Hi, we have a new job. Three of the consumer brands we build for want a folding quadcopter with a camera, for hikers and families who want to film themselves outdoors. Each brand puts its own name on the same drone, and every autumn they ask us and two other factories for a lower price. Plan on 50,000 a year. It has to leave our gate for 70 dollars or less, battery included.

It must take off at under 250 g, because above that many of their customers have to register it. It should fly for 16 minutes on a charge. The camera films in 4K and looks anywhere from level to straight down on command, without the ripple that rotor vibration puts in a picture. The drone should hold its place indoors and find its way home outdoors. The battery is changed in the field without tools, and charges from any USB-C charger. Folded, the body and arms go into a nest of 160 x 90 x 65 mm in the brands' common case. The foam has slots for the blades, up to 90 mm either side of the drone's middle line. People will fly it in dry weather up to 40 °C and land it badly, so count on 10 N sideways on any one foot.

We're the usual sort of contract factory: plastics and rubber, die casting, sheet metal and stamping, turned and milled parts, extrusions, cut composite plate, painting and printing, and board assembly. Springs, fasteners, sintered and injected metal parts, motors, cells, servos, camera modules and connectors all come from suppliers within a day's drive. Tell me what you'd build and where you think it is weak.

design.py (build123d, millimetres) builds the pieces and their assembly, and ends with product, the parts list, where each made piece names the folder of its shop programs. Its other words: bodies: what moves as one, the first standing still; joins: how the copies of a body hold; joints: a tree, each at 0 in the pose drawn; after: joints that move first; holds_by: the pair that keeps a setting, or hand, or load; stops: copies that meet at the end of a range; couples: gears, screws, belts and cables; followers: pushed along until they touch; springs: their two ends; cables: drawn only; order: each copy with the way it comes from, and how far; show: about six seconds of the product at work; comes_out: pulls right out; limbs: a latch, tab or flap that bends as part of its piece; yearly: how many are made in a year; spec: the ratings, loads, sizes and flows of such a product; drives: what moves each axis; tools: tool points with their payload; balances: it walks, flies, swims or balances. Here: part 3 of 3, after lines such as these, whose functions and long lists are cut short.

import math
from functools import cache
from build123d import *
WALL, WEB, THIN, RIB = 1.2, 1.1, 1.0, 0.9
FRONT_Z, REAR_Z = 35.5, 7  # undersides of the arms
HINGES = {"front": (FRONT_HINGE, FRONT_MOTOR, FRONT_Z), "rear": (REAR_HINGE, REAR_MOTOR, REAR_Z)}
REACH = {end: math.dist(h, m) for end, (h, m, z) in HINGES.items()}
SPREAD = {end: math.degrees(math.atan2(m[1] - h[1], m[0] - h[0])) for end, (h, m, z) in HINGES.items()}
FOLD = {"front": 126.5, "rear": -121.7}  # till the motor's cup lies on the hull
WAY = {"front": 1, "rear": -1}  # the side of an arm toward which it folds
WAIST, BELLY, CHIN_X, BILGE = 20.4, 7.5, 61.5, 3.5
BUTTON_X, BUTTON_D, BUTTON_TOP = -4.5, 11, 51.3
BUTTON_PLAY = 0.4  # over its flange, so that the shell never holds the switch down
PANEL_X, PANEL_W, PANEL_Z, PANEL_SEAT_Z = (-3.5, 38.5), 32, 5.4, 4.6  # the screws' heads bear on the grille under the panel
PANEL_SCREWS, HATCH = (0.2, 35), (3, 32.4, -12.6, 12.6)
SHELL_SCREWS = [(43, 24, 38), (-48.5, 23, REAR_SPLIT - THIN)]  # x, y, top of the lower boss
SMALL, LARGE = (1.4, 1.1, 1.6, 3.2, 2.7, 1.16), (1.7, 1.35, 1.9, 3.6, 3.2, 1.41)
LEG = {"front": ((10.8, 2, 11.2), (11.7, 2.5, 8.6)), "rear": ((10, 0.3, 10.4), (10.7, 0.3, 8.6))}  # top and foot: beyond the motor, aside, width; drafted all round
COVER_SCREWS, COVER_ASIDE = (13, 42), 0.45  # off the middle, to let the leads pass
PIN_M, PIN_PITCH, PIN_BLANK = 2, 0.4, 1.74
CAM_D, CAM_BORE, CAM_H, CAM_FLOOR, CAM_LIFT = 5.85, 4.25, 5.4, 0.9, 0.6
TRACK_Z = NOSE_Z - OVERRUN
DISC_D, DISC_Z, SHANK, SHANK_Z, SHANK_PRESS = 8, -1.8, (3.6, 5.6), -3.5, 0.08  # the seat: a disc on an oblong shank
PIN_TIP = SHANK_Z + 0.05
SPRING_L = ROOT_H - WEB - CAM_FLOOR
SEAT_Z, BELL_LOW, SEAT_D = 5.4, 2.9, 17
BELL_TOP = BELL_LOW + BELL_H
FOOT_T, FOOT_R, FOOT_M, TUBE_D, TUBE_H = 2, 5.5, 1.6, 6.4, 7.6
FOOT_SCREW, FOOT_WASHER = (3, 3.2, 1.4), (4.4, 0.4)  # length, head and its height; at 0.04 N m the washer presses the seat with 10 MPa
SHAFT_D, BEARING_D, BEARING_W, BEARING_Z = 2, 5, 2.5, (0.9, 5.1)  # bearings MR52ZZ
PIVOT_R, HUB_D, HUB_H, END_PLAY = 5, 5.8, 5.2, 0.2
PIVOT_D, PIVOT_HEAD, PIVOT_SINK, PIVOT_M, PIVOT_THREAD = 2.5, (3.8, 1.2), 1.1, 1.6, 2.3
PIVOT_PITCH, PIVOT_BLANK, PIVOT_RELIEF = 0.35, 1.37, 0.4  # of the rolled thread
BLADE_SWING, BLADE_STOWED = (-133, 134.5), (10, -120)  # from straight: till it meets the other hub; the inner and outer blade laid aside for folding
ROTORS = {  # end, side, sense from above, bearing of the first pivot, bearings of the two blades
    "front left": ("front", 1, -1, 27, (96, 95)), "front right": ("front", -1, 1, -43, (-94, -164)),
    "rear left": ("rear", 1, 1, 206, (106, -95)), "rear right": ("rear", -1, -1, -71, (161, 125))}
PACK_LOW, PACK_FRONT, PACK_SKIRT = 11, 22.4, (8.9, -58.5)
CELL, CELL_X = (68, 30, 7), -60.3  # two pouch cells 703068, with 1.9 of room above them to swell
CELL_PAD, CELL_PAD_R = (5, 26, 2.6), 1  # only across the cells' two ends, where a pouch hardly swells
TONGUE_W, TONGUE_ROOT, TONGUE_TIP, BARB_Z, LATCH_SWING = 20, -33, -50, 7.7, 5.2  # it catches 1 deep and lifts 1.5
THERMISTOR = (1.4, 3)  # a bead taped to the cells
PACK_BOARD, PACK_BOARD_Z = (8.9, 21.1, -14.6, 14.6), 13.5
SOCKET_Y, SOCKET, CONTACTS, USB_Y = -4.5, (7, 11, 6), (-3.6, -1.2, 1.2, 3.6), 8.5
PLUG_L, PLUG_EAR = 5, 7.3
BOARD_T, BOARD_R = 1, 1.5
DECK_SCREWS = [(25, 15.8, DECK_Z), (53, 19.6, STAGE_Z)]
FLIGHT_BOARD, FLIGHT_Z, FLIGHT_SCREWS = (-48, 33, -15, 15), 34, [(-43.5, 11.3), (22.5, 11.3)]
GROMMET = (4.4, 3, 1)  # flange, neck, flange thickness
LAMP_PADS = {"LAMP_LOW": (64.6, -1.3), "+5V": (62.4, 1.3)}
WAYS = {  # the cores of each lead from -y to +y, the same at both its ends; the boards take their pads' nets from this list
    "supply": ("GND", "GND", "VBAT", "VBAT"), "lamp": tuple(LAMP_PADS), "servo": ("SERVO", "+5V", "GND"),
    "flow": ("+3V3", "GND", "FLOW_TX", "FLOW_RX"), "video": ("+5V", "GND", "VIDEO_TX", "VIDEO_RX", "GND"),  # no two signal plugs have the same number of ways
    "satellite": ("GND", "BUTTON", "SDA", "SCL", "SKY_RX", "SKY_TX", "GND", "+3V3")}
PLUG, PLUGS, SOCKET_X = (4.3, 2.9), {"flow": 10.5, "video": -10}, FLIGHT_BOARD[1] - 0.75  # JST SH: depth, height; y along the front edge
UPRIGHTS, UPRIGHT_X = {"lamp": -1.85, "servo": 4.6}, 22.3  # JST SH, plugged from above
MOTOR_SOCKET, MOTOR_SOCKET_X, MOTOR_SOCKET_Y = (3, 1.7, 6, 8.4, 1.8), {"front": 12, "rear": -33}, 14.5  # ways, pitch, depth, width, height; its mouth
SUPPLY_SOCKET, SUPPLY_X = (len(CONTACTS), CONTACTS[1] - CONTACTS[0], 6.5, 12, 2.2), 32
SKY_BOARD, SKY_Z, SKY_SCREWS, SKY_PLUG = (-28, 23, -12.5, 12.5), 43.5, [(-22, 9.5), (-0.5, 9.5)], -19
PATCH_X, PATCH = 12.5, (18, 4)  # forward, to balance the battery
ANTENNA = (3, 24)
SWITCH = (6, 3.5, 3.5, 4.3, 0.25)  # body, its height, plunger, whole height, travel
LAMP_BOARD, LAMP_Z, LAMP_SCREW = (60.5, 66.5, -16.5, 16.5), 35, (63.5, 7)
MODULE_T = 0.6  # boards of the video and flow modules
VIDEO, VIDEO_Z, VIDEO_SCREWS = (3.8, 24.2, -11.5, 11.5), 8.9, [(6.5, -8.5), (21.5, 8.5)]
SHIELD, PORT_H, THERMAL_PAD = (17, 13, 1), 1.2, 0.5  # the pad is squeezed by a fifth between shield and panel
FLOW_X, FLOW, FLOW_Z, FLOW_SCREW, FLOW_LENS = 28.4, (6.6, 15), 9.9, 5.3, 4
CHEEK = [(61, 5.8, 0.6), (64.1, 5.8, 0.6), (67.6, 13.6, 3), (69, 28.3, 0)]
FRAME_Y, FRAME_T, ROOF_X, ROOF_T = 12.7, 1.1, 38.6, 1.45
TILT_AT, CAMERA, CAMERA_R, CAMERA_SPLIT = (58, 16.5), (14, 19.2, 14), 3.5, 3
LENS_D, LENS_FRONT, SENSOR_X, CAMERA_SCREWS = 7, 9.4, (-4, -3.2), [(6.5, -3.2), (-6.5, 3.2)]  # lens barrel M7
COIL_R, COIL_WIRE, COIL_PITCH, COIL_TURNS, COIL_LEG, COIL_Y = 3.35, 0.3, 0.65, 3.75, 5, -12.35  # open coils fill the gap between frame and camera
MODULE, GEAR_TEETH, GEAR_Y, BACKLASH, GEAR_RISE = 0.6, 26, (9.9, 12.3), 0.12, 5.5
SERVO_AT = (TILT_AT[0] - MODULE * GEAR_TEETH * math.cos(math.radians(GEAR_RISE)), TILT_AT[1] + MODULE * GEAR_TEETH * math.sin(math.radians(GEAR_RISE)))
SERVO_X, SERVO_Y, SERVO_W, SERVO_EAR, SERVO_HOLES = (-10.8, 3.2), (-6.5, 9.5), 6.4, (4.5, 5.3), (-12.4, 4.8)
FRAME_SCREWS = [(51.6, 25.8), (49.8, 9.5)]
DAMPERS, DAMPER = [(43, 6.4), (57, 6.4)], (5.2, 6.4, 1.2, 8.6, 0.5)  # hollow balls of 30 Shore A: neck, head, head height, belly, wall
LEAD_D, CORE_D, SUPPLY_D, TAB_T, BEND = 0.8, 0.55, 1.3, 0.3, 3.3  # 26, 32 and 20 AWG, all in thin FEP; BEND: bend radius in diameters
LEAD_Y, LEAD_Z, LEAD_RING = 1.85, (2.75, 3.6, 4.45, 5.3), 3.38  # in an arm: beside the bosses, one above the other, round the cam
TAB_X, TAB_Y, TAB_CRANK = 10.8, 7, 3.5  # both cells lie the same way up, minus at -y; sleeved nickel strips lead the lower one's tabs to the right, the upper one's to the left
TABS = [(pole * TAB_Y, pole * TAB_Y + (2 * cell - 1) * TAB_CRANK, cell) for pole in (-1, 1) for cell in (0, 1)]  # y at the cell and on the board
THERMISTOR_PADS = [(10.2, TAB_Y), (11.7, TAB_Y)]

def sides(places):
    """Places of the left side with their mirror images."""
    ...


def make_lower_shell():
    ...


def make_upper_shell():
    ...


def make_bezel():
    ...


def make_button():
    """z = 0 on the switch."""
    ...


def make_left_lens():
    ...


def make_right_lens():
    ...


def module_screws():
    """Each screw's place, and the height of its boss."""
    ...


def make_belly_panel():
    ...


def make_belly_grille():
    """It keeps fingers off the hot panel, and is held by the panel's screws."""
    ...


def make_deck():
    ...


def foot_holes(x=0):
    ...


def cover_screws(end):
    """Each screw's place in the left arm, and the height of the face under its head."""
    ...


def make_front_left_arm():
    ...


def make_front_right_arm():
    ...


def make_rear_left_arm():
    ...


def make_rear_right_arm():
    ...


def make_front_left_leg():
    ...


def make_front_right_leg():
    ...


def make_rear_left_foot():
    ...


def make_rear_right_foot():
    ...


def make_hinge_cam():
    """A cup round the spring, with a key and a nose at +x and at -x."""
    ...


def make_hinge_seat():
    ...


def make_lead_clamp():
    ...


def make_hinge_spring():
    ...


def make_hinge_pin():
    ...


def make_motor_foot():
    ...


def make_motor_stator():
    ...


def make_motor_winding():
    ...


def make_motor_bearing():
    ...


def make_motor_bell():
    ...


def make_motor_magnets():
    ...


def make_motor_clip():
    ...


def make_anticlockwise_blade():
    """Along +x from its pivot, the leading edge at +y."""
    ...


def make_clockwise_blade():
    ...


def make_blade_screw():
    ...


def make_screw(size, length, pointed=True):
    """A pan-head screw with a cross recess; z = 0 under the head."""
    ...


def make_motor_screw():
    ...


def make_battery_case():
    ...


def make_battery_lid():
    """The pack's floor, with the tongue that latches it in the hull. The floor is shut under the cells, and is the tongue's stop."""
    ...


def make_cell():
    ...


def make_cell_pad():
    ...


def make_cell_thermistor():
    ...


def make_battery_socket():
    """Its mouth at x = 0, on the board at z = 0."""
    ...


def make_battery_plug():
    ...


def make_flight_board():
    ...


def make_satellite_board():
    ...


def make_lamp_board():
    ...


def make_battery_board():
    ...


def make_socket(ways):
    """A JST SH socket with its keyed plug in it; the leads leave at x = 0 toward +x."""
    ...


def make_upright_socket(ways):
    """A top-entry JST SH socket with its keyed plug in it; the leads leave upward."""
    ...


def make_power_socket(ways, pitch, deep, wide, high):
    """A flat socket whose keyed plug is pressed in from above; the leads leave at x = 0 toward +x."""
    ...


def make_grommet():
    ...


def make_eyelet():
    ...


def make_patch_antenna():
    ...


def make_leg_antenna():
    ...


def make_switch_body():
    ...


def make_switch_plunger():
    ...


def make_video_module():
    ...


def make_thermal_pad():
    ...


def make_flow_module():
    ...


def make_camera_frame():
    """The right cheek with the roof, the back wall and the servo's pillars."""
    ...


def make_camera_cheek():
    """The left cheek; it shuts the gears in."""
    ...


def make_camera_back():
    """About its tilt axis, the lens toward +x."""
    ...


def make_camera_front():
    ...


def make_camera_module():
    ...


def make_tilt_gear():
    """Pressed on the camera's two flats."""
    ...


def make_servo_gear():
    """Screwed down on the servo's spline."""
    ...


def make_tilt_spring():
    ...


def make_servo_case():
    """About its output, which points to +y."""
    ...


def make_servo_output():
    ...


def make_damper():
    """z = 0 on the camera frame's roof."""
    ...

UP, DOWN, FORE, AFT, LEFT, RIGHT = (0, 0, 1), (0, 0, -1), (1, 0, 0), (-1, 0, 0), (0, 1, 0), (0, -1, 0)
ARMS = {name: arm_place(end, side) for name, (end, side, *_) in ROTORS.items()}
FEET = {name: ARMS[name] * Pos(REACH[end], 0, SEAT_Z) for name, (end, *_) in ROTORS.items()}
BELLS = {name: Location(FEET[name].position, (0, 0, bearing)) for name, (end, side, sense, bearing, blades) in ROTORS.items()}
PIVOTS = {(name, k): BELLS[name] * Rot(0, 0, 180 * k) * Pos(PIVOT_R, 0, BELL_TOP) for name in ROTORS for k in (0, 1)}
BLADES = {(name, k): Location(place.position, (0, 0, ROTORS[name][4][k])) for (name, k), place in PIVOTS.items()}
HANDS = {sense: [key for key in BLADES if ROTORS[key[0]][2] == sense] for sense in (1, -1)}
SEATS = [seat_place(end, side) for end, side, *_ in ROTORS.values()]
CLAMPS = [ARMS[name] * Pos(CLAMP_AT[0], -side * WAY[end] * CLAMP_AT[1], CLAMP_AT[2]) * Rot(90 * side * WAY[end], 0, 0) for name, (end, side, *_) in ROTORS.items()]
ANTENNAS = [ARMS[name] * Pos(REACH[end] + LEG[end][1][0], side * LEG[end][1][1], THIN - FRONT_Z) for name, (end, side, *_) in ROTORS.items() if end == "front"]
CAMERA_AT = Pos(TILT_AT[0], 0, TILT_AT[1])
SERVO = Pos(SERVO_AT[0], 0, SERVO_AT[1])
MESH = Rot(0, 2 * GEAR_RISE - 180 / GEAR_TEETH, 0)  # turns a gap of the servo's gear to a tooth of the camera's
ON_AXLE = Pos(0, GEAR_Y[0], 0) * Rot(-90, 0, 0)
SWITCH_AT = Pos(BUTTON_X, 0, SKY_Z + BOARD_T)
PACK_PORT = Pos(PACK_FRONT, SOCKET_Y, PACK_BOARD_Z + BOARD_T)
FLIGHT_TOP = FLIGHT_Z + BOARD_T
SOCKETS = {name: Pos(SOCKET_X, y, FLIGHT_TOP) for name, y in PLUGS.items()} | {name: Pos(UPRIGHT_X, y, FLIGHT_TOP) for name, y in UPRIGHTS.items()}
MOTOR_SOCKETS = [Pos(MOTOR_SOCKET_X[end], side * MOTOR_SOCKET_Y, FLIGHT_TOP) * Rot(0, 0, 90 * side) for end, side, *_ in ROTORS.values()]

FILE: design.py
CELL_END, CELLS_Z = CELL_X + CELL[0], [PACK_LOW + RIB + k * CELL[2] for k in range(3)]
COIL = CAMERA_AT * Pos(0, COIL_Y, 0) * Rot(-90, 0, 0)
SKY_SOCKETS = [Pos(SKY_PLUG, 0, FLIGHT_TOP) * Rot(0, 0, 180), Pos(SKY_PLUG, 0, SKY_Z) * Rot(0, 180, 0)]


def driven(head, *points):
    """Screws at these points, their heads toward head."""
    return [Plane(point, z_dir=head).location for point in points]


SCREWS = {
    "Small screw": {
        **{name: driven(DOWN, *((ARMS[name] * Pos(x, side * y, z)).position for x, y, z in cover_screws(end))) for name, (end, side, *_) in ROTORS.items()},
        "plug": driven(DOWN, *((PACK_FRONT + PLUG_L / 2, SOCKET_Y + side * PLUG_EAR, PACK_PORT.position.Z + SOCKET[2]) for side in (1, -1))),
        "lamp": driven(UP, *((x, y, LAMP_Z + BOARD_T) for x, y in sides([LAMP_SCREW]))),
        "satellite": driven(DOWN, *((x, y, SKY_Z) for x, y in sides(SKY_SCREWS))),
        "servo": driven(LEFT, *((SERVO_AT[0] + x, SERVO_EAR[1], SERVO_AT[1]) for x in SERVO_HOLES)),
        "spline": driven(LEFT, (SERVO_AT[0], GEAR_Y[1], SERVO_AT[1])),
        "cheek": driven(LEFT, *((x, FRAME_Y + FRAME_T, z) for x, z in FRAME_SCREWS)),
        "modules": driven(UP, *((x, y, z + MODULE_T) for x, y, z in module_screws()))},
    "Long screw": {
        "panel": driven(DOWN, *((x, 0, PANEL_SEAT_Z) for x in PANEL_SCREWS)),
        "flight": driven(UP, *((x, y, FLIGHT_TOP + GROMMET[2]) for x, y in sides(FLIGHT_SCREWS))),
        "camera": driven(AFT, *((TILT_AT[0] + SENSOR_X[0] - THIN, y, TILT_AT[1] + z) for y, z in CAMERA_SCREWS))},
    "Shell screw": {
        "shell": driven(DOWN, *((x, y, z - WALL) for x, y, z in sides(SHELL_SCREWS))),
        "deck": driven(UP, *((x, y, z + THIN) for x, y, z in sides(DECK_SCREWS)))},
    "Motor screw": {
        name + " motor": driven(DOWN, *((FEET[name] * Pos(x, y, -1.1 * THIN)).position for x, y in foot_holes())) for name in ROTORS}}


def all_of(kind):
    return [place for places in SCREWS[kind].values() for place in places]


def screws(use):
    """The names of the screws that serve there."""
    for kind, uses in SCREWS.items():
        owners = [owner for owner, places in uses.items() for _ in places]
        if use in uses:
            return [f"{kind}-{k}" for k, owner in enumerate(owners, 1) if owner == use]


def copies(part, places):
    return [place * part for place in places]


if __name__ == "__main__":
    assembly = Compound(children=[
        Location() * make_lower_shell(),  # Lower shell-1
        Location() * make_upper_shell(),  # Upper shell-1
        Location() * make_belly_panel(),  # Belly panel-1
        Location() * make_belly_grille(),  # Belly grille-1
        Location() * make_deck(),  # Deck-1
        Location() * make_bezel(),  # Bezel-1
        SWITCH_AT * Pos(0, 0, SWITCH[3]) * make_button(),  # Button-1
        Location() * make_left_lens(),  # Left lens-1
        Location() * make_right_lens(),  # Right lens-1
        ARMS["front left"] * make_front_left_arm(),  # Front left arm-1
        ARMS["front right"] * make_front_right_arm(),  # Front right arm-1
        ARMS["rear left"] * make_rear_left_arm(),  # Rear left arm-1
        ARMS["rear right"] * make_rear_right_arm(),  # Rear right arm-1
        ARMS["front left"] * make_front_left_leg(),  # Front left leg-1
        ARMS["front right"] * make_front_right_leg(),  # Front right leg-1
        ARMS["rear left"] * make_rear_left_foot(),  # Rear left foot-1
        ARMS["rear right"] * make_rear_right_foot(),  # Rear right foot-1
        *copies(make_hinge_pin(), ARMS.values()),  # Hinge pin
        *copies(make_hinge_seat(), SEATS),  # Hinge seat
        *copies(make_hinge_cam(), ARMS.values()),  # Hinge cam
        *copies(make_hinge_spring(), (arm * Pos(0, 0, CAM_FLOOR) for arm in ARMS.values())),  # Hinge spring
        *copies(make_lead_clamp(), CLAMPS),  # Lead clamp
        *copies(make_motor_foot(), FEET.values()),  # Motor foot
        *copies(make_motor_stator(), FEET.values()),  # Motor stator
        *copies(make_motor_winding(), FEET.values()),  # Motor winding
        *copies(make_motor_bearing(), (foot * Pos(0, 0, z) for foot in FEET.values() for z in BEARING_Z)),  # Motor bearing
        *copies(make_motor_bell(), BELLS.values()),  # Motor bell
        *copies(make_motor_magnets(), BELLS.values()),  # Motor magnets
        *copies(make_motor_clip(), BELLS.values()),  # Motor clip
        *copies(make_anticlockwise_blade(), (BLADES[key] for key in HANDS[1])),  # Anticlockwise blade
        *copies(make_clockwise_blade(), (BLADES[key] for key in HANDS[-1])),  # Clockwise blade
        *copies(make_blade_screw(), PIVOTS.values()),  # Blade screw
        *copies(make_leg_antenna(), ANTENNAS),  # Leg antenna
        Location() * make_battery_case(),  # Battery case-1
        Location() * make_battery_lid(),  # Battery lid-1
        *copies(make_cell(), (Pos(CELL_X, 0, z) for z in CELLS_Z[:2])),  # Cell
        *copies(make_cell_pad(), (Pos(x, 0, CELLS_Z[2]) for x in (CELL_X + CELL_PAD[0] / 2, CELL_END - CELL_PAD[0] / 2))),  # Cell pad
        Pos(CELL_END, TAB_Y, CELLS_Z[1]) * make_cell_thermistor(),  # Cell thermistor-1
        Pos(0, 0, PACK_BOARD_Z) * make_battery_board(),  # Battery board-1
        PACK_PORT * make_battery_socket(),  # Battery socket-1
        PACK_PORT * make_battery_plug(),  # Battery plug-1
        Pos(0, 0, FLIGHT_Z) * make_flight_board(),  # Flight board-1
        *copies(make_grommet(), (Pos(x, y, FLIGHT_Z) for x, y in sides(FLIGHT_SCREWS))),  # Grommet
        *copies(make_eyelet(), (Pos(x, y, FLIGHT_Z) for x, y in sides(FLIGHT_SCREWS))),  # Eyelet
        SOCKETS["lamp"] * make_upright_socket(len(WAYS["lamp"])),  # Two-way socket-1
        SOCKETS["servo"] * make_upright_socket(len(WAYS["servo"])),  # Three-way socket-1
        SOCKETS["flow"] * make_socket(len(WAYS["flow"])),  # Four-way socket-1
        SOCKETS["video"] * make_socket(len(WAYS["video"])),  # Five-way socket-1
        *copies(make_socket(len(WAYS["satellite"])), SKY_SOCKETS),  # Eight-way socket
        *copies(make_power_socket(*MOTOR_SOCKET), MOTOR_SOCKETS),  # Motor socket
        Pos(SUPPLY_X, 0, FLIGHT_TOP) * make_power_socket(*SUPPLY_SOCKET),  # Supply socket-1
        Pos(0, 0, SKY_Z) * make_satellite_board(),  # Satellite board-1
        Pos(PATCH_X, 0, SKY_Z + BOARD_T) * make_patch_antenna(),  # Patch antenna-1
        SWITCH_AT * make_switch_body(),  # Switch body-1
        SWITCH_AT * make_switch_plunger(),  # Switch plunger-1
        Pos(0, 0, LAMP_Z) * make_lamp_board(),  # Lamp board-1
        Pos(0, 0, VIDEO_Z) * make_video_module(),  # Video module-1
        Pos(sum(VIDEO[:2]) / 2, 0, BELLY) * make_thermal_pad(),  # Thermal pad-1
        Pos(FLOW_X, 0, FLOW_Z) * make_flow_module(),  # Flow module-1
        Location() * make_camera_frame(),  # Camera frame-1
        Location() * make_camera_cheek(),  # Camera cheek-1
        *copies(make_damper(), (Pos(x, y, CHEEK[-1][1]) for x, y in sides(DAMPERS))),  # Damper
        CAMERA_AT * make_camera_back(),  # Camera back-1
        CAMERA_AT * make_camera_front(),  # Camera front-1
        CAMERA_AT * make_camera_module(),  # Camera module-1
        CAMERA_AT * ON_AXLE * make_tilt_gear(),  # Tilt gear-1
        SERVO * MESH * ON_AXLE * make_servo_gear(),  # Servo gear-1
        COIL * make_tilt_spring(),  # Tilt spring-1
        SERVO * make_servo_case(),  # Servo case-1
        SERVO * MESH * make_servo_output(),  # Servo output-1
        *copies(make_screw(SMALL, 4), all_of("Small screw")),  # Small screw
        *copies(make_screw(SMALL, 6), all_of("Long screw")),  # Long screw
        *copies(make_screw(LARGE, 6), all_of("Shell screw")),  # Shell screw
        *copies(make_motor_screw(), all_of("Motor screw")),  # Motor screw
    ])


# Leads

def stations(body, corners, d=LEAD_D, place=Location()):
    """Points and headings along a lead that rounds each of its corners."""
    points = [(place * Pos(*corner)).position for corner in corners]
    ways = [(b - a).normalized() for a, b in zip(points, points[1:])]
    out = [(points[0], ways[0])]
    for corner, before, after in zip(points[1:], ways, ways[1:]):
        turn = math.radians(before.get_angle(after))
        radius = max(BEND * d, 1 / math.tan(turn / 2))
        run, bulge = radius * math.tan(turn / 2), radius / math.cos(turn / 2) - radius
        out += [(corner - before * run, before), (corner + (after - before).normalized() * bulge, (before + after).normalized()), (corner + after * run, after)]
    out.append((points[-1], ways[-1]))
    kept = [here for here, after in zip(out, out[1:]) if (after[0] - here[0]).dot(here[1]) > 0.3] + out[-1:]
    return [[body, [round(v, 2) for v in point], [round(v, 3) for v in way]] for point, way in kept]


def lead(finish, *runs, d=LEAD_D):
    return {"d": d, "finish": finish, "through": [station for run in runs for station in run]}


def arm_lead(name, finish, level, tip, hull):
    """From the arm's tip along its channel, onto the cam, straight into the hull and on through the corners there. Folding winds 7.5 mm of it round the cam."""
    end, side = ROTORS[name][:2]
    hand, z, bend = -side * WAY[end], LEAD_Z[level], BEND * LEAD_D
    entry = math.degrees(math.asin((LEAD_Y + bend) / (LEAD_RING + bend)))
    turn_x = (LEAD_RING + bend) * math.cos(math.radians(entry))
    channel = stations(name + " arm", [*((x, side * y, h) for x, y, h in tip), (COVER_SCREWS[1] + 4.5, hand * LEAD_Y, z), (turn_x, hand * LEAD_Y, z)], place=ARMS[name])
    corners = [(x, side * y, h) for x, y, h in (leaving(end, HINGES[end][0][1], level), *hull)]
    return lead(finish, channel, [[name + " arm", [round(v, 2) for v in corners[0]], [0, -side, 0]]], stations("hull", corners)[1:])


def leaving(end, y, level):
    """Where a lead that leaves the left cam square to the hull comes to this y."""
    return HINGES[end][0][0] + WAY[end] * LEAD_RING, y, HINGES[end][2] + LEAD_Z[level]


def motor_leads(name):
    """In the hull each lies in a bight, with 12 mm or more to spare for the fold."""
    end, z = ROTORS[name][0], FLIGHT_TOP + MOTOR_SOCKET[4] / 2
    for level, finish in enumerate(("black plastic", "red plastic", "white plastic"), 1):
        y, x, pin = WAY[end] * (level - 2), REACH[end] - 5.1, MOTOR_SOCKET_X[end] + (2 - level) * MOTOR_SOCKET[1]
        tip = [(x, y, SEAT_Z + FOOT_T + 0.3), (x, y, 3.5), (x - 8, y, 3.5)]
        if end == "front":
            out, wall_y = leaving(end, 9, level), 18
            hull = [out, (24.5, out[1], out[2]), (24.5, wall_y, out[2]), (pin + 5.5, wall_y, out[2])]
        else:
            out, wall_y, nest = leaving(end, 18.5, level), 18.5, 0.9 * (3 - level)
            hull = [out, (-25.5 + nest, wall_y, out[2]), (-25.5 + nest, wall_y, 24 + nest), (pin, wall_y, 24 + nest)]
        yield arm_lead(name, finish, level, tip, [*hull, (pin, wall_y, z), (pin, MOTOR_SOCKET_Y + 0.4, z)])


PORT_Z, UNDER_Z, PLUG_Z, PLUG_X = VIDEO_Z + MODULE_T + PORT_H, 13.4, FLIGHT_TOP + PLUG[1] / 2, SOCKET_X + 1.4
VIDEO_PORT_X, UPRIGHT_Z, SKY_PLUG_Z, SUPPLY_Z = VIDEO[1] - 1, FLIGHT_TOP + PLUG[0] + 1.4, SKY_Z - PLUG[1] / 2, FLIGHT_TOP + SUPPLY_SOCKET[4] / 2
BIGHT_X, BIGHT_Z = (32, 46), 20  # beside the camera frame each lead to the belly panel has 25 mm to spare, so that the panel can lie open while they are plugged


def bight(y):
    return [(BIGHT_X[1], y, UNDER_Z), (BIGHT_X[1], y, BIGHT_Z), (BIGHT_X[0], y, BIGHT_Z)]


def antenna_lead(name, port_y):
    reach, (beyond, aside, _), side, wall_y = REACH["front"], LEG["front"][1], ROTORS[name][1], 17.9
    tip = [(reach + beyond, aside, THIN - FRONT_Z + ANTENNA[1]), (reach + beyond - 2, aside, 1.3), (reach + 1, 0, 1.3), (reach - 5, 0, 1.3), (reach - 14, -0.9, LEAD_Z[0] - 0.3)]
    hull = [leaving("front", wall_y, 0), *bight(wall_y)[::-1], (29, wall_y, UNDER_Z), (27.5, 12.4, UNDER_Z + LEAD_D + 0.2), (VIDEO_PORT_X, side * port_y, UNDER_Z + LEAD_D), (VIDEO_PORT_X, side * port_y, PORT_Z)]
    return arm_lead(name, "grey plastic", 0, tip, hull)


def cores(name, corners, d=CORE_D):
    """The cores of a plug's lead side by side; corners gives the way of the core at each place across the plug."""
    colour = lambda net: "red" if net in ("VBAT", "+5V", "+3V3") else "black" if net in ("GND", "LAMP_LOW") else "white"
    return [lead(colour(net) + " plastic", stations("hull", corners(k - (len(WAYS[name]) - 1) / 2), d), d=d) for k, net in enumerate(WAYS[name])]


def riser(x, y, z, plug, pitch):
    """From the belly through a bight and up the side wall to a socket of the flight board."""
    end, side = PLUGS[plug], math.copysign(1, PLUGS[plug])
    return cores(plug, lambda k: [*((x + pitch[0] * k, y + pitch[1] * k, h) for h in (z, UNDER_Z)), (31 - side * 0.9 * k, side * 15.9 + 0.6 * k, UNDER_Z), *bight(side * 15.9 + 0.6 * k),
                                  (38 - side * 0.7 * k, side * 15.9 + 0.6 * k, PLUG_Z), (38 - side * 0.7 * k, end + k, PLUG_Z), (PLUG_X, end + k, PLUG_Z)])


# Rails: battery, 2 cells, 7.4 V, 14 A peak, through the pack's 20 A fuse and protection switches (they trip from 33 A), socket, plug and four 20 AWG leads to the flight board.
#   It feeds the four motor stages (3.3 A peak each; three 26 AWG leads and a keyed plug a motor; sensorless, no brake) and, through the power latch,
#   a 5 V 2 A converter: servo (0.3 A, three-way lead), video module with camera and two antennas (0.5 A, five-way lead), lamps (20 mA, two-way lead);
#   a 3.3 V 0.3 A regulator: processors, inertial sensor, barometer, radio, flow module (four-way lead), satellite board (eight-way lead).
#   The button, held for two seconds, works the latch through the eight-way lead; the latch cuts the motor stages' gate drive, and pulling the battery cuts everything.
cables = [
    *(cable for name in ROTORS for cable in motor_leads(name)),
    antenna_lead("front left", 2.5), antenna_lead("front right", -10.6),
    *cores("supply", lambda k: [(x, y + SUPPLY_SOCKET[1] * k, z) for x, y, z in (
        (PACK_FRONT + PLUG_L / 2, SOCKET_Y, PACK_PORT.position.Z + SOCKET[2] + THIN), (PACK_FRONT + PLUG_L / 2, SOCKET_Y, 27.2), (37, 0, 27.2), (37, 0, SUPPLY_Z), (SUPPLY_X + 0.4, 0, SUPPLY_Z))], SUPPLY_D),
    *riser(VIDEO_PORT_X, -7.3, PORT_Z, "video", (0, 0.8)), *riser(FLOW_X, 0, FLOW_Z + MODULE_T + 0.8, "flow", (-0.6, 0)),
    *cores("servo", lambda k: [(x, y + pitch * k, z) for x, y, pitch, z in (
        (35.5, 6, 0.6, SERVO_AT[1] + SERVO_W / 2), (35.5, 6, 0.6, 43.5), (UPRIGHT_X + 3, UPRIGHTS["servo"], 1, 42.7), (UPRIGHT_X, UPRIGHTS["servo"], 1, 42.7), (UPRIGHT_X, UPRIGHTS["servo"], 1, UPRIGHT_Z))]),
    *cores("lamp", lambda k: [*((*list(LAMP_PADS.values())[k > 0], z) for z in (LAMP_Z + BOARD_T, LAMP_Z + 3.5)), (40, UPRIGHTS["lamp"] + k, 42.7),
                              *((UPRIGHT_X, UPRIGHTS["lamp"] + k, z) for z in (42.7, UPRIGHT_Z))]),
    # a flat lead that joins pin 1 to pin 8, 75 mm long, so that it is plugged with the upper shell 50 mm up; it folds away into the tail
    *cores("satellite", lambda k: [(SKY_PLUG - back, k, z) for back, z in (
        (1.4, PLUG_Z), (8, PLUG_Z), (17, 42), (35, 42), (35, 48), (18, 48), (11, SKY_PLUG_Z), (1.4, SKY_PLUG_Z))]),
    lead("black plastic", stations("camera", [(TILT_AT[0], -4.3, TILT_AT[1]), (TILT_AT[0], -11, TILT_AT[1])]),
         stations("hull", [(TILT_AT[0], -11, TILT_AT[1]), (TILT_AT[0], -16.8, TILT_AT[1]), (47, -16, 10.6), (34, -15.5, 10.4), (34, -9, 10.4), (BIGHT_X[1], -8, 11), (BIGHT_X[1], -2, 12.5),
                           (31, -4.5, UNDER_Z), (VIDEO_PORT_X, -4.5, UNDER_Z), (VIDEO_PORT_X, -4.5, PORT_Z)])[1:]),
    *(lead("nickel", stations("battery", [(CELL_END, at, z), (TAB_X, y, z), (TAB_X, y, PACK_BOARD_Z + BOARD_T)], TAB_T), d=TAB_T)
      for at, y, cell in TABS for z in [CELLS_Z[cell] + CELL[2] / 2 + 0.3]),
    *(lead("black plastic", stations("battery", [(CELL_END + THERMISTOR[0], y, z), (x, y, z), (x, y, PACK_BOARD_Z + BOARD_T)], TAB_T), d=TAB_T)
      for (x, y), z in zip(THERMISTOR_PADS, (CELLS_Z[1] - 0.4, CELLS_Z[1] + 0.4))),
]


# The product

def made(name, material, finish, **more):
    return {name: {"folder": name.lower().replace(" ", "_"), "material": material, "finish": finish, **more}}


def bought(name, what, material, finish, grams, **more):
    return {name: {"bought": what, "material": material, "finish": finish, "grams": grams, **more}}


def tapped(d, pitch, places, start, stop):
    return [{"male": False, "d": d, "pitch": pitch, "from": [x, y, start], "to": [x, y, stop]} for x, y in places]


def put(names, way=None, travel=15):
    names = [names] if isinstance(names, str) else names
    return {"put": names, "from": way, "travel": travel} if way else {"put": names}


def wrapped(angle, period=360):
    return round((angle + period / 2) % period - period / 2, 1)


BLACK = "#1b1c1e plastic"
MOTOR = "brushless outrunner motor 1403, 2500 KV, 7.4 V 3.5 A, two M1.6 blade holes 10 apart"
NUMBER = {name: k for k, name in enumerate(ROTORS, 1)}
ARM = {name: f"{name.capitalize()} arm-1" for name in ROTORS}
COVER = {name: f"{name.capitalize()} {'leg' if 'front' in name else 'foot'}-1" for name in ROTORS}
BLADE_NAME = {key: f"{'Anticlockwise' if sense > 0 else 'Clockwise'} blade-{k}" for sense, keys in HANDS.items() for k, key in enumerate(keys, 1)}
BLADE_JOINT = {(name, k): f"{name} blade {k + 1}" for name, k in BLADES}
STRAIGHT = {BLADE_JOINT[name, k]: wrapped(ROTORS[name][3] + 180 * k - ROTORS[name][4][k]) for name, k in BLADES}  # each blade pulled out by the spin
PARKED = {name: wrapped(side * SPREAD[end] - bearing, 180) for name, (end, side, sense, bearing, blades) in ROTORS.items()}  # each rotor along its arm
FOLDED = {name + " fold": side * FOLD[end] for name, (end, side, *_) in ROTORS.items()}


def stowed(name):
    """The rotor along its arm, the inner blade just clear of the hull and the outer one laid back beside it."""
    end, side, sense, bearing, blades = ROTORS[name]
    outer = int(abs(wrapped(bearing + PARKED[name] - side * SPREAD[end])) > 90)
    return {name + " rotor": PARKED[name], **{BLADE_JOINT[name, k]: STRAIGHT[BLADE_JOINT[name, k]] + side * WAY[end] * BLADE_STOWED[k == outer] for k in (0, 1)}}


bodies, joints, joins, stops, followers, springs, arm_groups = {"hull": []}, [], [], [], [], [], []
for name, (end, side, sense, bearing, blades) in ROTORS.items():
    n, arm, hinge = NUMBER[name], name + " arm", list(ARMS[name].position)
    fixed = [f"Motor foot-{n}", f"Motor stator-{n}", f"Motor winding-{n}", f"Motor bearing-{2 * n - 1}", f"Motor bearing-{2 * n}"]
    turning = [f"Motor bell-{n}", f"Motor magnets-{n}", f"Motor clip-{n}"]
    antenna = [f"Leg antenna-{n}"] * (end == "front")
    bodies[arm] = [ARM[name], COVER[name], f"Hinge spring-{n}", f"Lead clamp-{n}", *fixed, *antenna, *screws(name), *screws(name + " motor")]
    bodies[name + " cam"] = [f"Hinge cam-{n}"]
    bodies[name + " rotor"] = [*turning, f"Blade screw-{2 * n - 1}", f"Blade screw-{2 * n}"]
    behind = name.replace("front", "rear")
    first = {**stowed(behind), behind + " fold": FOLDED[behind + " fold"]} if end == "front" else {}  # the front leg swings where the rear arm stands
    joints += [
        {"name": name + " fold", "type": "hinge", "on": "hull", "moves": arm, "at": hinge, "axis": UP, "range": sorted([0, FOLDED[name + " fold"]]), "after": {**first, **stowed(name)},
         "holds_by": [f"Hinge cam-{n}", f"Hinge seat-{n}"], "lifted": True},
        {"name": name + " cam", "type": "slide", "on": arm, "moves": name + " cam", "at": hinge, "axis": UP, "range": [0, CAM_LIFT + 0.1]},
        {"name": name + " rotor", "type": "hinge", "on": arm, "moves": name + " rotor", "at": list(FEET[name].position), "axis": UP}]
    for k in (0, 1):
        blade, other = BLADE_JOINT[name, k], BLADE_JOINT[name, 1 - k]
        bodies[blade] = [BLADE_NAME[name, k]]
        joints.append({"name": blade, "type": "hinge", "on": name + " rotor", "moves": blade, "at": list(PIVOTS[name, k].position), "axis": UP,
                       "range": sorted(STRAIGHT[blade] + sense * angle for angle in BLADE_SWING), "after": {other: STRAIGHT[other]}})
    joins += [[f"Hinge seat-{n}", "Lower shell-1", "press"], [f"Lead clamp-{n}", ARM[name], "glue"], *([one, COVER[name], "glue"] for one in antenna)]
    stops += [{"joint": name + " fold", "at": 0, "between": [ARM[name], "Lower shell-1"]},
              {"joint": name + " fold", "at": FOLDED[name + " fold"], "between": [ARM[name], "Upper shell-1" if end == "front" else "Lower shell-1"]}]
    followers.append({"joint": name + " cam", "between": [f"Hinge cam-{n}", f"Hinge seat-{n}"], "toward": -1})
    springs.append({"copy": f"Hinge spring-{n}", "from": [name + " cam", [*hinge[:2], hinge[2] + CAM_FLOOR]], "to": [arm, [*hinge[:2], hinge[2] + CAM_FLOOR + SPRING_L]]})
    leg = [{"group": name + " leg", "steps": [put(COVER[name]), put(antenna, UP, 40)]}] if antenna else []
    arm_groups.append({"group": arm, "steps": [
        put(ARM[name]), put(fixed + turning, UP), put(screws(name + " motor"), DOWN),  # dry: a liquid thread locker would crack the arm
        put(f"Hinge spring-{n}", DOWN), put(f"Hinge cam-{n}", DOWN),
        put(f"Lead clamp-{n}", DOWN), *leg, put(f"@{name} leg" if antenna else COVER[name], DOWN), put(screws(name), DOWN),
        put(f"Hinge seat-{n}", DOWN), put(f"Hinge pin-{n}", UP)]})

bodies["battery"] = ["Battery case-1", "Battery lid-1", "Cell-1", "Cell-2", "Cell pad-1", "Cell pad-2", "Cell thermistor-1", "Battery board-1", "Battery socket-1"]
bodies["button"], bodies["plunger"] = ["Button-1"], ["Switch plunger-1"]
bodies["camera"] = ["Camera back-1", "Camera front-1", "Camera module-1", "Tilt gear-1", *screws("camera")]
bodies["servo output"] = ["Servo output-1", "Servo gear-1", *screws("spline")]
FLIGHT_SOCKETS = ["Two-way socket-1", "Three-way socket-1", "Four-way socket-1", "Five-way socket-1", "Eight-way socket-1", "Supply socket-1", *(f"Motor socket-{n}" for n in NUMBER.values())]
DAMPER_NAMES, GROMMET_NAMES, EYELET_NAMES = ([f"{piece}-{k}" for k in range(1, 5)] for piece in ("Damper", "Grommet", "Eyelet"))
springs.append({"copy": "Tilt spring-1", "from": ["hull", list((COIL * Pos(-COIL_R, COIL_LEG, 0)).position)],
                "to": ["camera", list((COIL * Pos(-COIL_LEG, COIL_R, COIL_PITCH * COIL_TURNS)).position)]})


def spun(turns):
    return {name + " rotor": PARKED[name] + ROTORS[name][2] * 360 * turns for name in ROTORS}


product = {
    "name": "Folding camera quadcopter",
    "yearly": 50000,
    "pieces": {
        **made("Lower shell", "PC-ABS", BLACK), **made("Upper shell", "PC-ABS", BLACK), **made("Belly panel", "aluminium A380", "#1b1c1e paint"), **made("Belly grille", "PA6-GF30", BLACK), **made("Deck", "ABS", BLACK),
        **made("Bezel", "PC-ABS", BLACK), **made("Button", "ABS", BLACK), **made("Left lens", "PC", "#c9ced8 plastic"), **made("Right lens", "PC", "#c9ced8 plastic"),
        **{piece: entry for copy in (*ARM.values(), *COVER.values()) for piece, entry in made(copy[:-2], "PC-ABS", BLACK).items()},
        **made("Hinge pin", "cold-heading steel C10C", "zinc steel", threads=[{"male": True, "d": PIN_M, "pitch": PIN_PITCH, "from": [0, 0, TRACK_Z - PIN_PITCH], "to": [0, 0, PIN_TIP]}]),
        **made("Hinge seat", "stainless steel 304", "steel", threads=tapped(PIN_M, PIN_PITCH, [(0, 0)], TRACK_Z - PIN_PITCH, SHANK_Z)),
        **made("Hinge cam", "acetal (POM)", "white plastic"), **made("Hinge spring", "spring steel", "steel"), **made("Lead clamp", "foam", "dark grey foam"),
        **bought("Motor foot", MOTOR, "aluminium 6061-T6", "aluminium", 0.5, threads=tapped(FOOT_M, 0.35, foot_holes(), 0, FOOT_T)),
        **bought("Motor stator", MOTOR, "electrical steel", "dark green paint", 1.4), **bought("Motor winding", MOTOR, "copper", "copper", 1.2),
        **bought("Motor bearing", MOTOR, "bearing steel", "steel", 0.2),
        **bought("Motor bell", MOTOR, "steel", "nickel", 3.3, threads=tapped(PIVOT_M, PIVOT_PITCH, [(PIVOT_R, 0), (-PIVOT_R, 0)], BELL_TOP - PIVOT_RELIEF, BELL_TOP - PIVOT_THREAD)),
        **bought("Motor magnets", MOTOR, "neodymium", "nickel", 1.1), **bought("Motor clip", MOTOR, "spring steel", "blackened steel", 0.02),
        **made("Anticlockwise blade", "PA6-GF30", "#2c2d30 plastic"), **made("Clockwise blade", "PA6-GF30", "#2c2d30 plastic"),
        **made("Blade screw", "bolt steel 23MnB4", "nickel", threads=[{"male": True, "d": PIVOT_M, "pitch": PIVOT_PITCH, "from": [0, 0, -PIVOT_PITCH], "to": [0, 0, -PIVOT_THREAD]}]),
        **bought("Leg antenna", "sleeve dipole antenna 5 GHz, 3 x 24, with coaxial lead", "brass", "brass", 0.5),
        **made("Battery case", "PC-ABS V0", BLACK), **made("Battery lid", "PC-ABS V0", BLACK),
        **bought("Cell", "lithium polymer pouch cell 703068, 3.7 V, 1600 mAh, 15 C, tabs 14 apart", "foil pouch, lithium polymer", "silver foil", 31),
        **bought("Cell thermistor", "NTC thermistor bead 100 k, with two insulated leads", "epoxy", "black plastic", 0.02),
        **made("Cell pad", "foam", "dark grey foam"), **made("Battery board", "FR4", "green"),
        **bought("Battery socket", "battery blade socket, 4 ways, pitch 2.4, 8 A a way", "nylon and gilded brass", "black plastic", 0.7),
        **bought("Battery plug", "battery blade plug with ears, 4 ways, pitch 2.4, 8 A a way", "nylon and gilded brass", "black plastic", 0.9),
        **made("Flight board", "FR4", "green"), **bought("Grommet", "silicone damping grommet 4.4 x 3 for a 3 mm hole", "silicone", "blue rubber", 0.04),
        **bought("Eyelet", "flanged eyelet 2 x 1.5 x 3", "brass", "brass", 0.05),
        **{piece: entry for word, ways, way in (("Two", 2, "top"), ("Three", 3, "top"), ("Four", 4, "side"), ("Five", 5, "side"), ("Eight", 8, "side"))
           for piece, entry in bought(f"{word}-way socket", f"connector JST SH, {ways} ways, {way} entry, with keyed plug", "nylon", "white plastic", 0.03 * (ways + 2)).items()},
        **bought("Motor socket", "low-profile power connector, 3 ways, pitch 1.7, 4 A a way, with keyed plug", "nylon", "black plastic", 0.15),
        **bought("Supply socket", "low-profile power connector, 4 ways, pitch 2.4, 8 A a way, with keyed plug", "nylon", "black plastic", 0.35),

        **made("Satellite board", "FR4", "green"), **bought("Patch antenna", "ceramic GNSS patch antenna 18 x 18 x 4", "ceramic", "#c9a58a plastic", 5.5),
        **bought("Switch body", "tactile switch 6 x 6 x 4.3, surface mount, 3.5 N", "pa6", "black plastic", 0.25),
        **bought("Switch plunger", "tactile switch 6 x 6 x 4.3, surface mount, 3.5 N", "pom", "grey plastic", 0.025),
        **made("Lamp board", "FR4", "white"),
        **bought("Video module", "video and Wi-Fi module with flash memory, 5 V 1.2 W", "FR4", "dark blue plastic", 3),
        **bought("Thermal pad", "thermal gap pad 15 x 12 x 0.5, 3 W/mK", "silicone", "blue rubber", 0.2),
        **bought("Flow module", "optical-flow sensor module with lens, 3.3 V 0.05 W", "FR4", "black plastic", 0.5),
        **made("Camera frame", "ABS", BLACK), **made("Camera cheek", "ABS", BLACK), **made("Damper", "silicone", "grey rubber"),
        **made("Camera back", "ABS", BLACK), **made("Camera front", "ABS", BLACK),
        **bought("Camera module", "camera module 4K with M7 lens, 0.4 W", "FR4 and glass", "black plastic", 2.2),
        **made("Tilt gear", "acetal (POM)", "white plastic"), **made("Servo gear", "acetal (POM)", "white plastic"), **made("Tilt spring", "spring steel", "steel", flexible=True),
        **bought("Servo case", "hobby servo 2 g, plastic gears, potentiometer, spline 4 x 20 teeth, 5 V, 0.02 N m", "pa6, glass-filled", "dark blue plastic", 1.9),
        **bought("Servo output", "hobby servo 2 g, plastic gears, potentiometer, spline 4 x 20 teeth, 5 V, 0.02 N m", "pom", "white plastic", 0.1),
        "Small screw": {"bought": "TAPPING 1.4x4"}, "Long screw": {"bought": "TAPPING 1.4x6"}, "Shell screw": {"bought": "TAPPING 1.7x6"},
        **bought("Motor screw", "pan washer head screw M1.6x3, washer 4.4, cross recess, with dry nylon locking patch", "steel", "zinc steel", 0.12,
                 threads=[{"male": True, "d": FOOT_M, "pitch": 0.35, "from": [0, 0, 0], "to": [0, 0, -FOOT_SCREW[0]]}])},
    "bodies": bodies,
    "joins": [
        *joins, ["Bezel-1", "Upper shell-1", "glue"], ["Left lens-1", "Lower shell-1", "glue"], ["Right lens-1", "Lower shell-1", "glue"],
        ["Battery lid-1", "Battery case-1", "weld"], ["Cell-1", "Battery lid-1", "glue"], ["Cell-2", "Cell-1", "glue"],
        *([part, "Cell-2", "glue"] for part in ("Cell pad-1", "Cell pad-2", "Cell thermistor-1")), ["Thermal pad-1", "Belly panel-1", "glue"], ["Tilt gear-1", "Camera back-1", "press"],
        ["Battery socket-1", "Battery board-1", "solder"], *([socket, "Flight board-1", "solder"] for socket in FLIGHT_SOCKETS),
        *([part, "Satellite board-1", "solder"] for part in ("Eight-way socket-2", "Patch antenna-1", "Switch body-1")),
        *([damper, plate, "snap"] for damper in DAMPER_NAMES for plate in ("Camera frame-1", "Deck-1"))],
    "joints": [
        *joints,
        {"name": "camera tilt", "type": "hinge", "on": "hull", "moves": "camera", "at": list(CAMERA_AT.position), "axis": LEFT, "range": [0, 90]},
        {"name": "servo output", "type": "hinge", "on": "hull", "moves": "servo output", "at": list(SERVO.position), "axis": LEFT},
        {"name": "button", "type": "slide", "on": "hull", "moves": "button", "at": [BUTTON_X, 0, BUTTON_TOP], "axis": DOWN, "range": [-BUTTON_PLAY, SWITCH[4]]},
        {"name": "plunger", "type": "slide", "on": "hull", "moves": "plunger", "at": list(SWITCH_AT.position), "axis": DOWN, "range": [0, SWITCH[4]]},
        {"name": "battery", "type": "slide", "on": "hull", "moves": "battery", "at": [0, 0, PACK_LOW], "axis": AFT, "range": [0, 86], "comes_out": True,
         "after": {"latch": LATCH_SWING}, "holds_by": ["Battery lid-1", "Lower shell-1"]}],
    "limbs": [{"name": "latch", "of": "Battery lid-1", "box": [[TONGUE_TIP - 0.5, -TONGUE_W / 2 - 0.5, BARB_Z - 1], [TONGUE_ROOT - 0.1, TONGUE_W / 2 + 0.5, PACK_LOW - 0.4]],
               "at": [TONGUE_ROOT, 0, PACK_SKIRT[0] + WALL / 2], "axis": LEFT, "range": [0, LATCH_SWING]}],
    "stops": [*stops, {"joint": "battery", "at": 0, "between": ["Battery socket-1", "Battery plug-1"]},
              {"joint": "button", "at": -BUTTON_PLAY, "between": ["Button-1", "Upper shell-1"]}, {"joint": "plunger", "at": SWITCH[4], "between": ["Switch plunger-1", "Switch body-1"]}],
    "couples": [{"follows": "servo output", "drive": "camera tilt", "ratio": -1, "between": ["Servo gear-1", "Tilt gear-1"]}],
    "followers": [*followers, {"joint": "plunger", "between": ["Switch plunger-1", "Button-1"], "toward": -1}],
    "springs": springs,
    "drives": [
        *({"joint": name + " rotor", "by": [f"Motor stator-{n}", f"Motor bell-{n}"], "rated": 0.007, "peak": 0.012, "speed": 90000} for name, n in NUMBER.items()),  # at 2 A and 3.3 A
        {"joint": "camera tilt", "by": ["Servo case-1", "Servo output-1"], "rated": 0.007, "peak": 0.02, "speed": 30}],
    "tools": [{"on": "Camera module-1", "at": [TILT_AT[0] + LENS_FRONT, 0, TILT_AT[1]], "payload_kg": 0}],
    "balances": True,
    "cables": cables,
    "order": [
        put("Lower shell-1"), put("Left lens-1", RIGHT, 8), put("Right lens-1", LEFT, 8),
        {"group": "camera", "steps": [put("Camera back-1"), put("Camera module-1", FORE), put("Camera front-1", FORE), put(screws("camera"), AFT), put("Tilt gear-1", LEFT)]},
        {"group": "camera unit", "steps": [
            put("Camera frame-1"), put(DAMPER_NAMES, UP), put(["Servo case-1", "Servo output-1"], LEFT, 25), put(screws("servo"), LEFT), put("Tilt spring-1", LEFT, 30), put("@camera", LEFT, 30),
            put("Servo gear-1", LEFT), put(screws("spline"), LEFT), put("Camera cheek-1", LEFT), put(screws("cheek"), LEFT)]},
        {"group": "deck", "steps": [put("Deck-1"), put("Battery plug-1", DOWN), put(screws("plug"), DOWN), put("@camera unit", DOWN)]},
        put("@deck", UP, 45), put(screws("deck"), UP),
        *(step for group in arm_groups for step in (group, put("@" + group["group"], UP, 20))),
        {"group": "flight board", "steps": [put("Flight board-1"), put(FLIGHT_SOCKETS, UP), put(GROMMET_NAMES, UP), put(EYELET_NAMES, UP)]},
        put("@flight board", UP), put(screws("flight"), UP), put("Lamp board-1", UP), put(screws("lamp"), UP),
        {"group": "belly", "steps": [put("Belly panel-1"), put("Thermal pad-1", UP), put("Video module-1", UP), put("Flow module-1", UP), put(screws("modules"), UP)]},
        put("@belly", DOWN), put("Belly grille-1", DOWN), put(screws("panel"), DOWN),  # its five leads are plugged first; then, from above, all those of the flight board
        {"group": "satellite board", "steps": [put("Satellite board-1"), put("Eight-way socket-2", DOWN), put("Patch antenna-1", UP), put(["Switch body-1", "Switch plunger-1"], UP)]},
        {"group": "top", "steps": [put("Upper shell-1"), put("Bezel-1", UP), put("Button-1", DOWN, 40), put("@satellite board", DOWN, 40), put(screws("satellite"), DOWN, 35)]},
        put("@top", UP, 35), put(screws("shell"), DOWN),
        {"group": "pack", "steps": [
            put("Battery lid-1"), put("Cell-1", UP), put("Cell-2", UP), put(["Cell pad-1", "Cell pad-2"], UP), put("Battery board-1", UP), put("Battery socket-1", UP),
            put("Cell thermistor-1", UP), put("Battery case-1", UP, 25)]},
        put("@pack", AFT, 90),
        *(put(BLADE_NAME[key], UP) for key in BLADES), put([f"Blade screw-{k}" for k in range(1, 9)], UP)],
    "show": [
        {"move": {"button": SWITCH[4]}, "seconds": 0.2}, {"move": {"button": 0}, "light": True, "seconds": 0.2},
        {"move": STRAIGHT, "seconds": 0.6},
        {"move": {**spun(4), "camera tilt": 90}, "seconds": 1.8, "steady": True}, {"move": {**spun(7), "camera tilt": 0}, "seconds": 1.4, "steady": True},
        {"move": {joint: angle for name in ROTORS for joint, angle in stowed(name).items() if "blade" in joint}, "seconds": 0.5},
        *({"move": {joint: angle for joint, angle in FOLDED.items() if end in joint}, "seconds": 1} for end in ("rear", "front"))],
    "spec": {"grams": 232, "volts": 7.4, "watts": 35, "run_hours": 0.27},
}
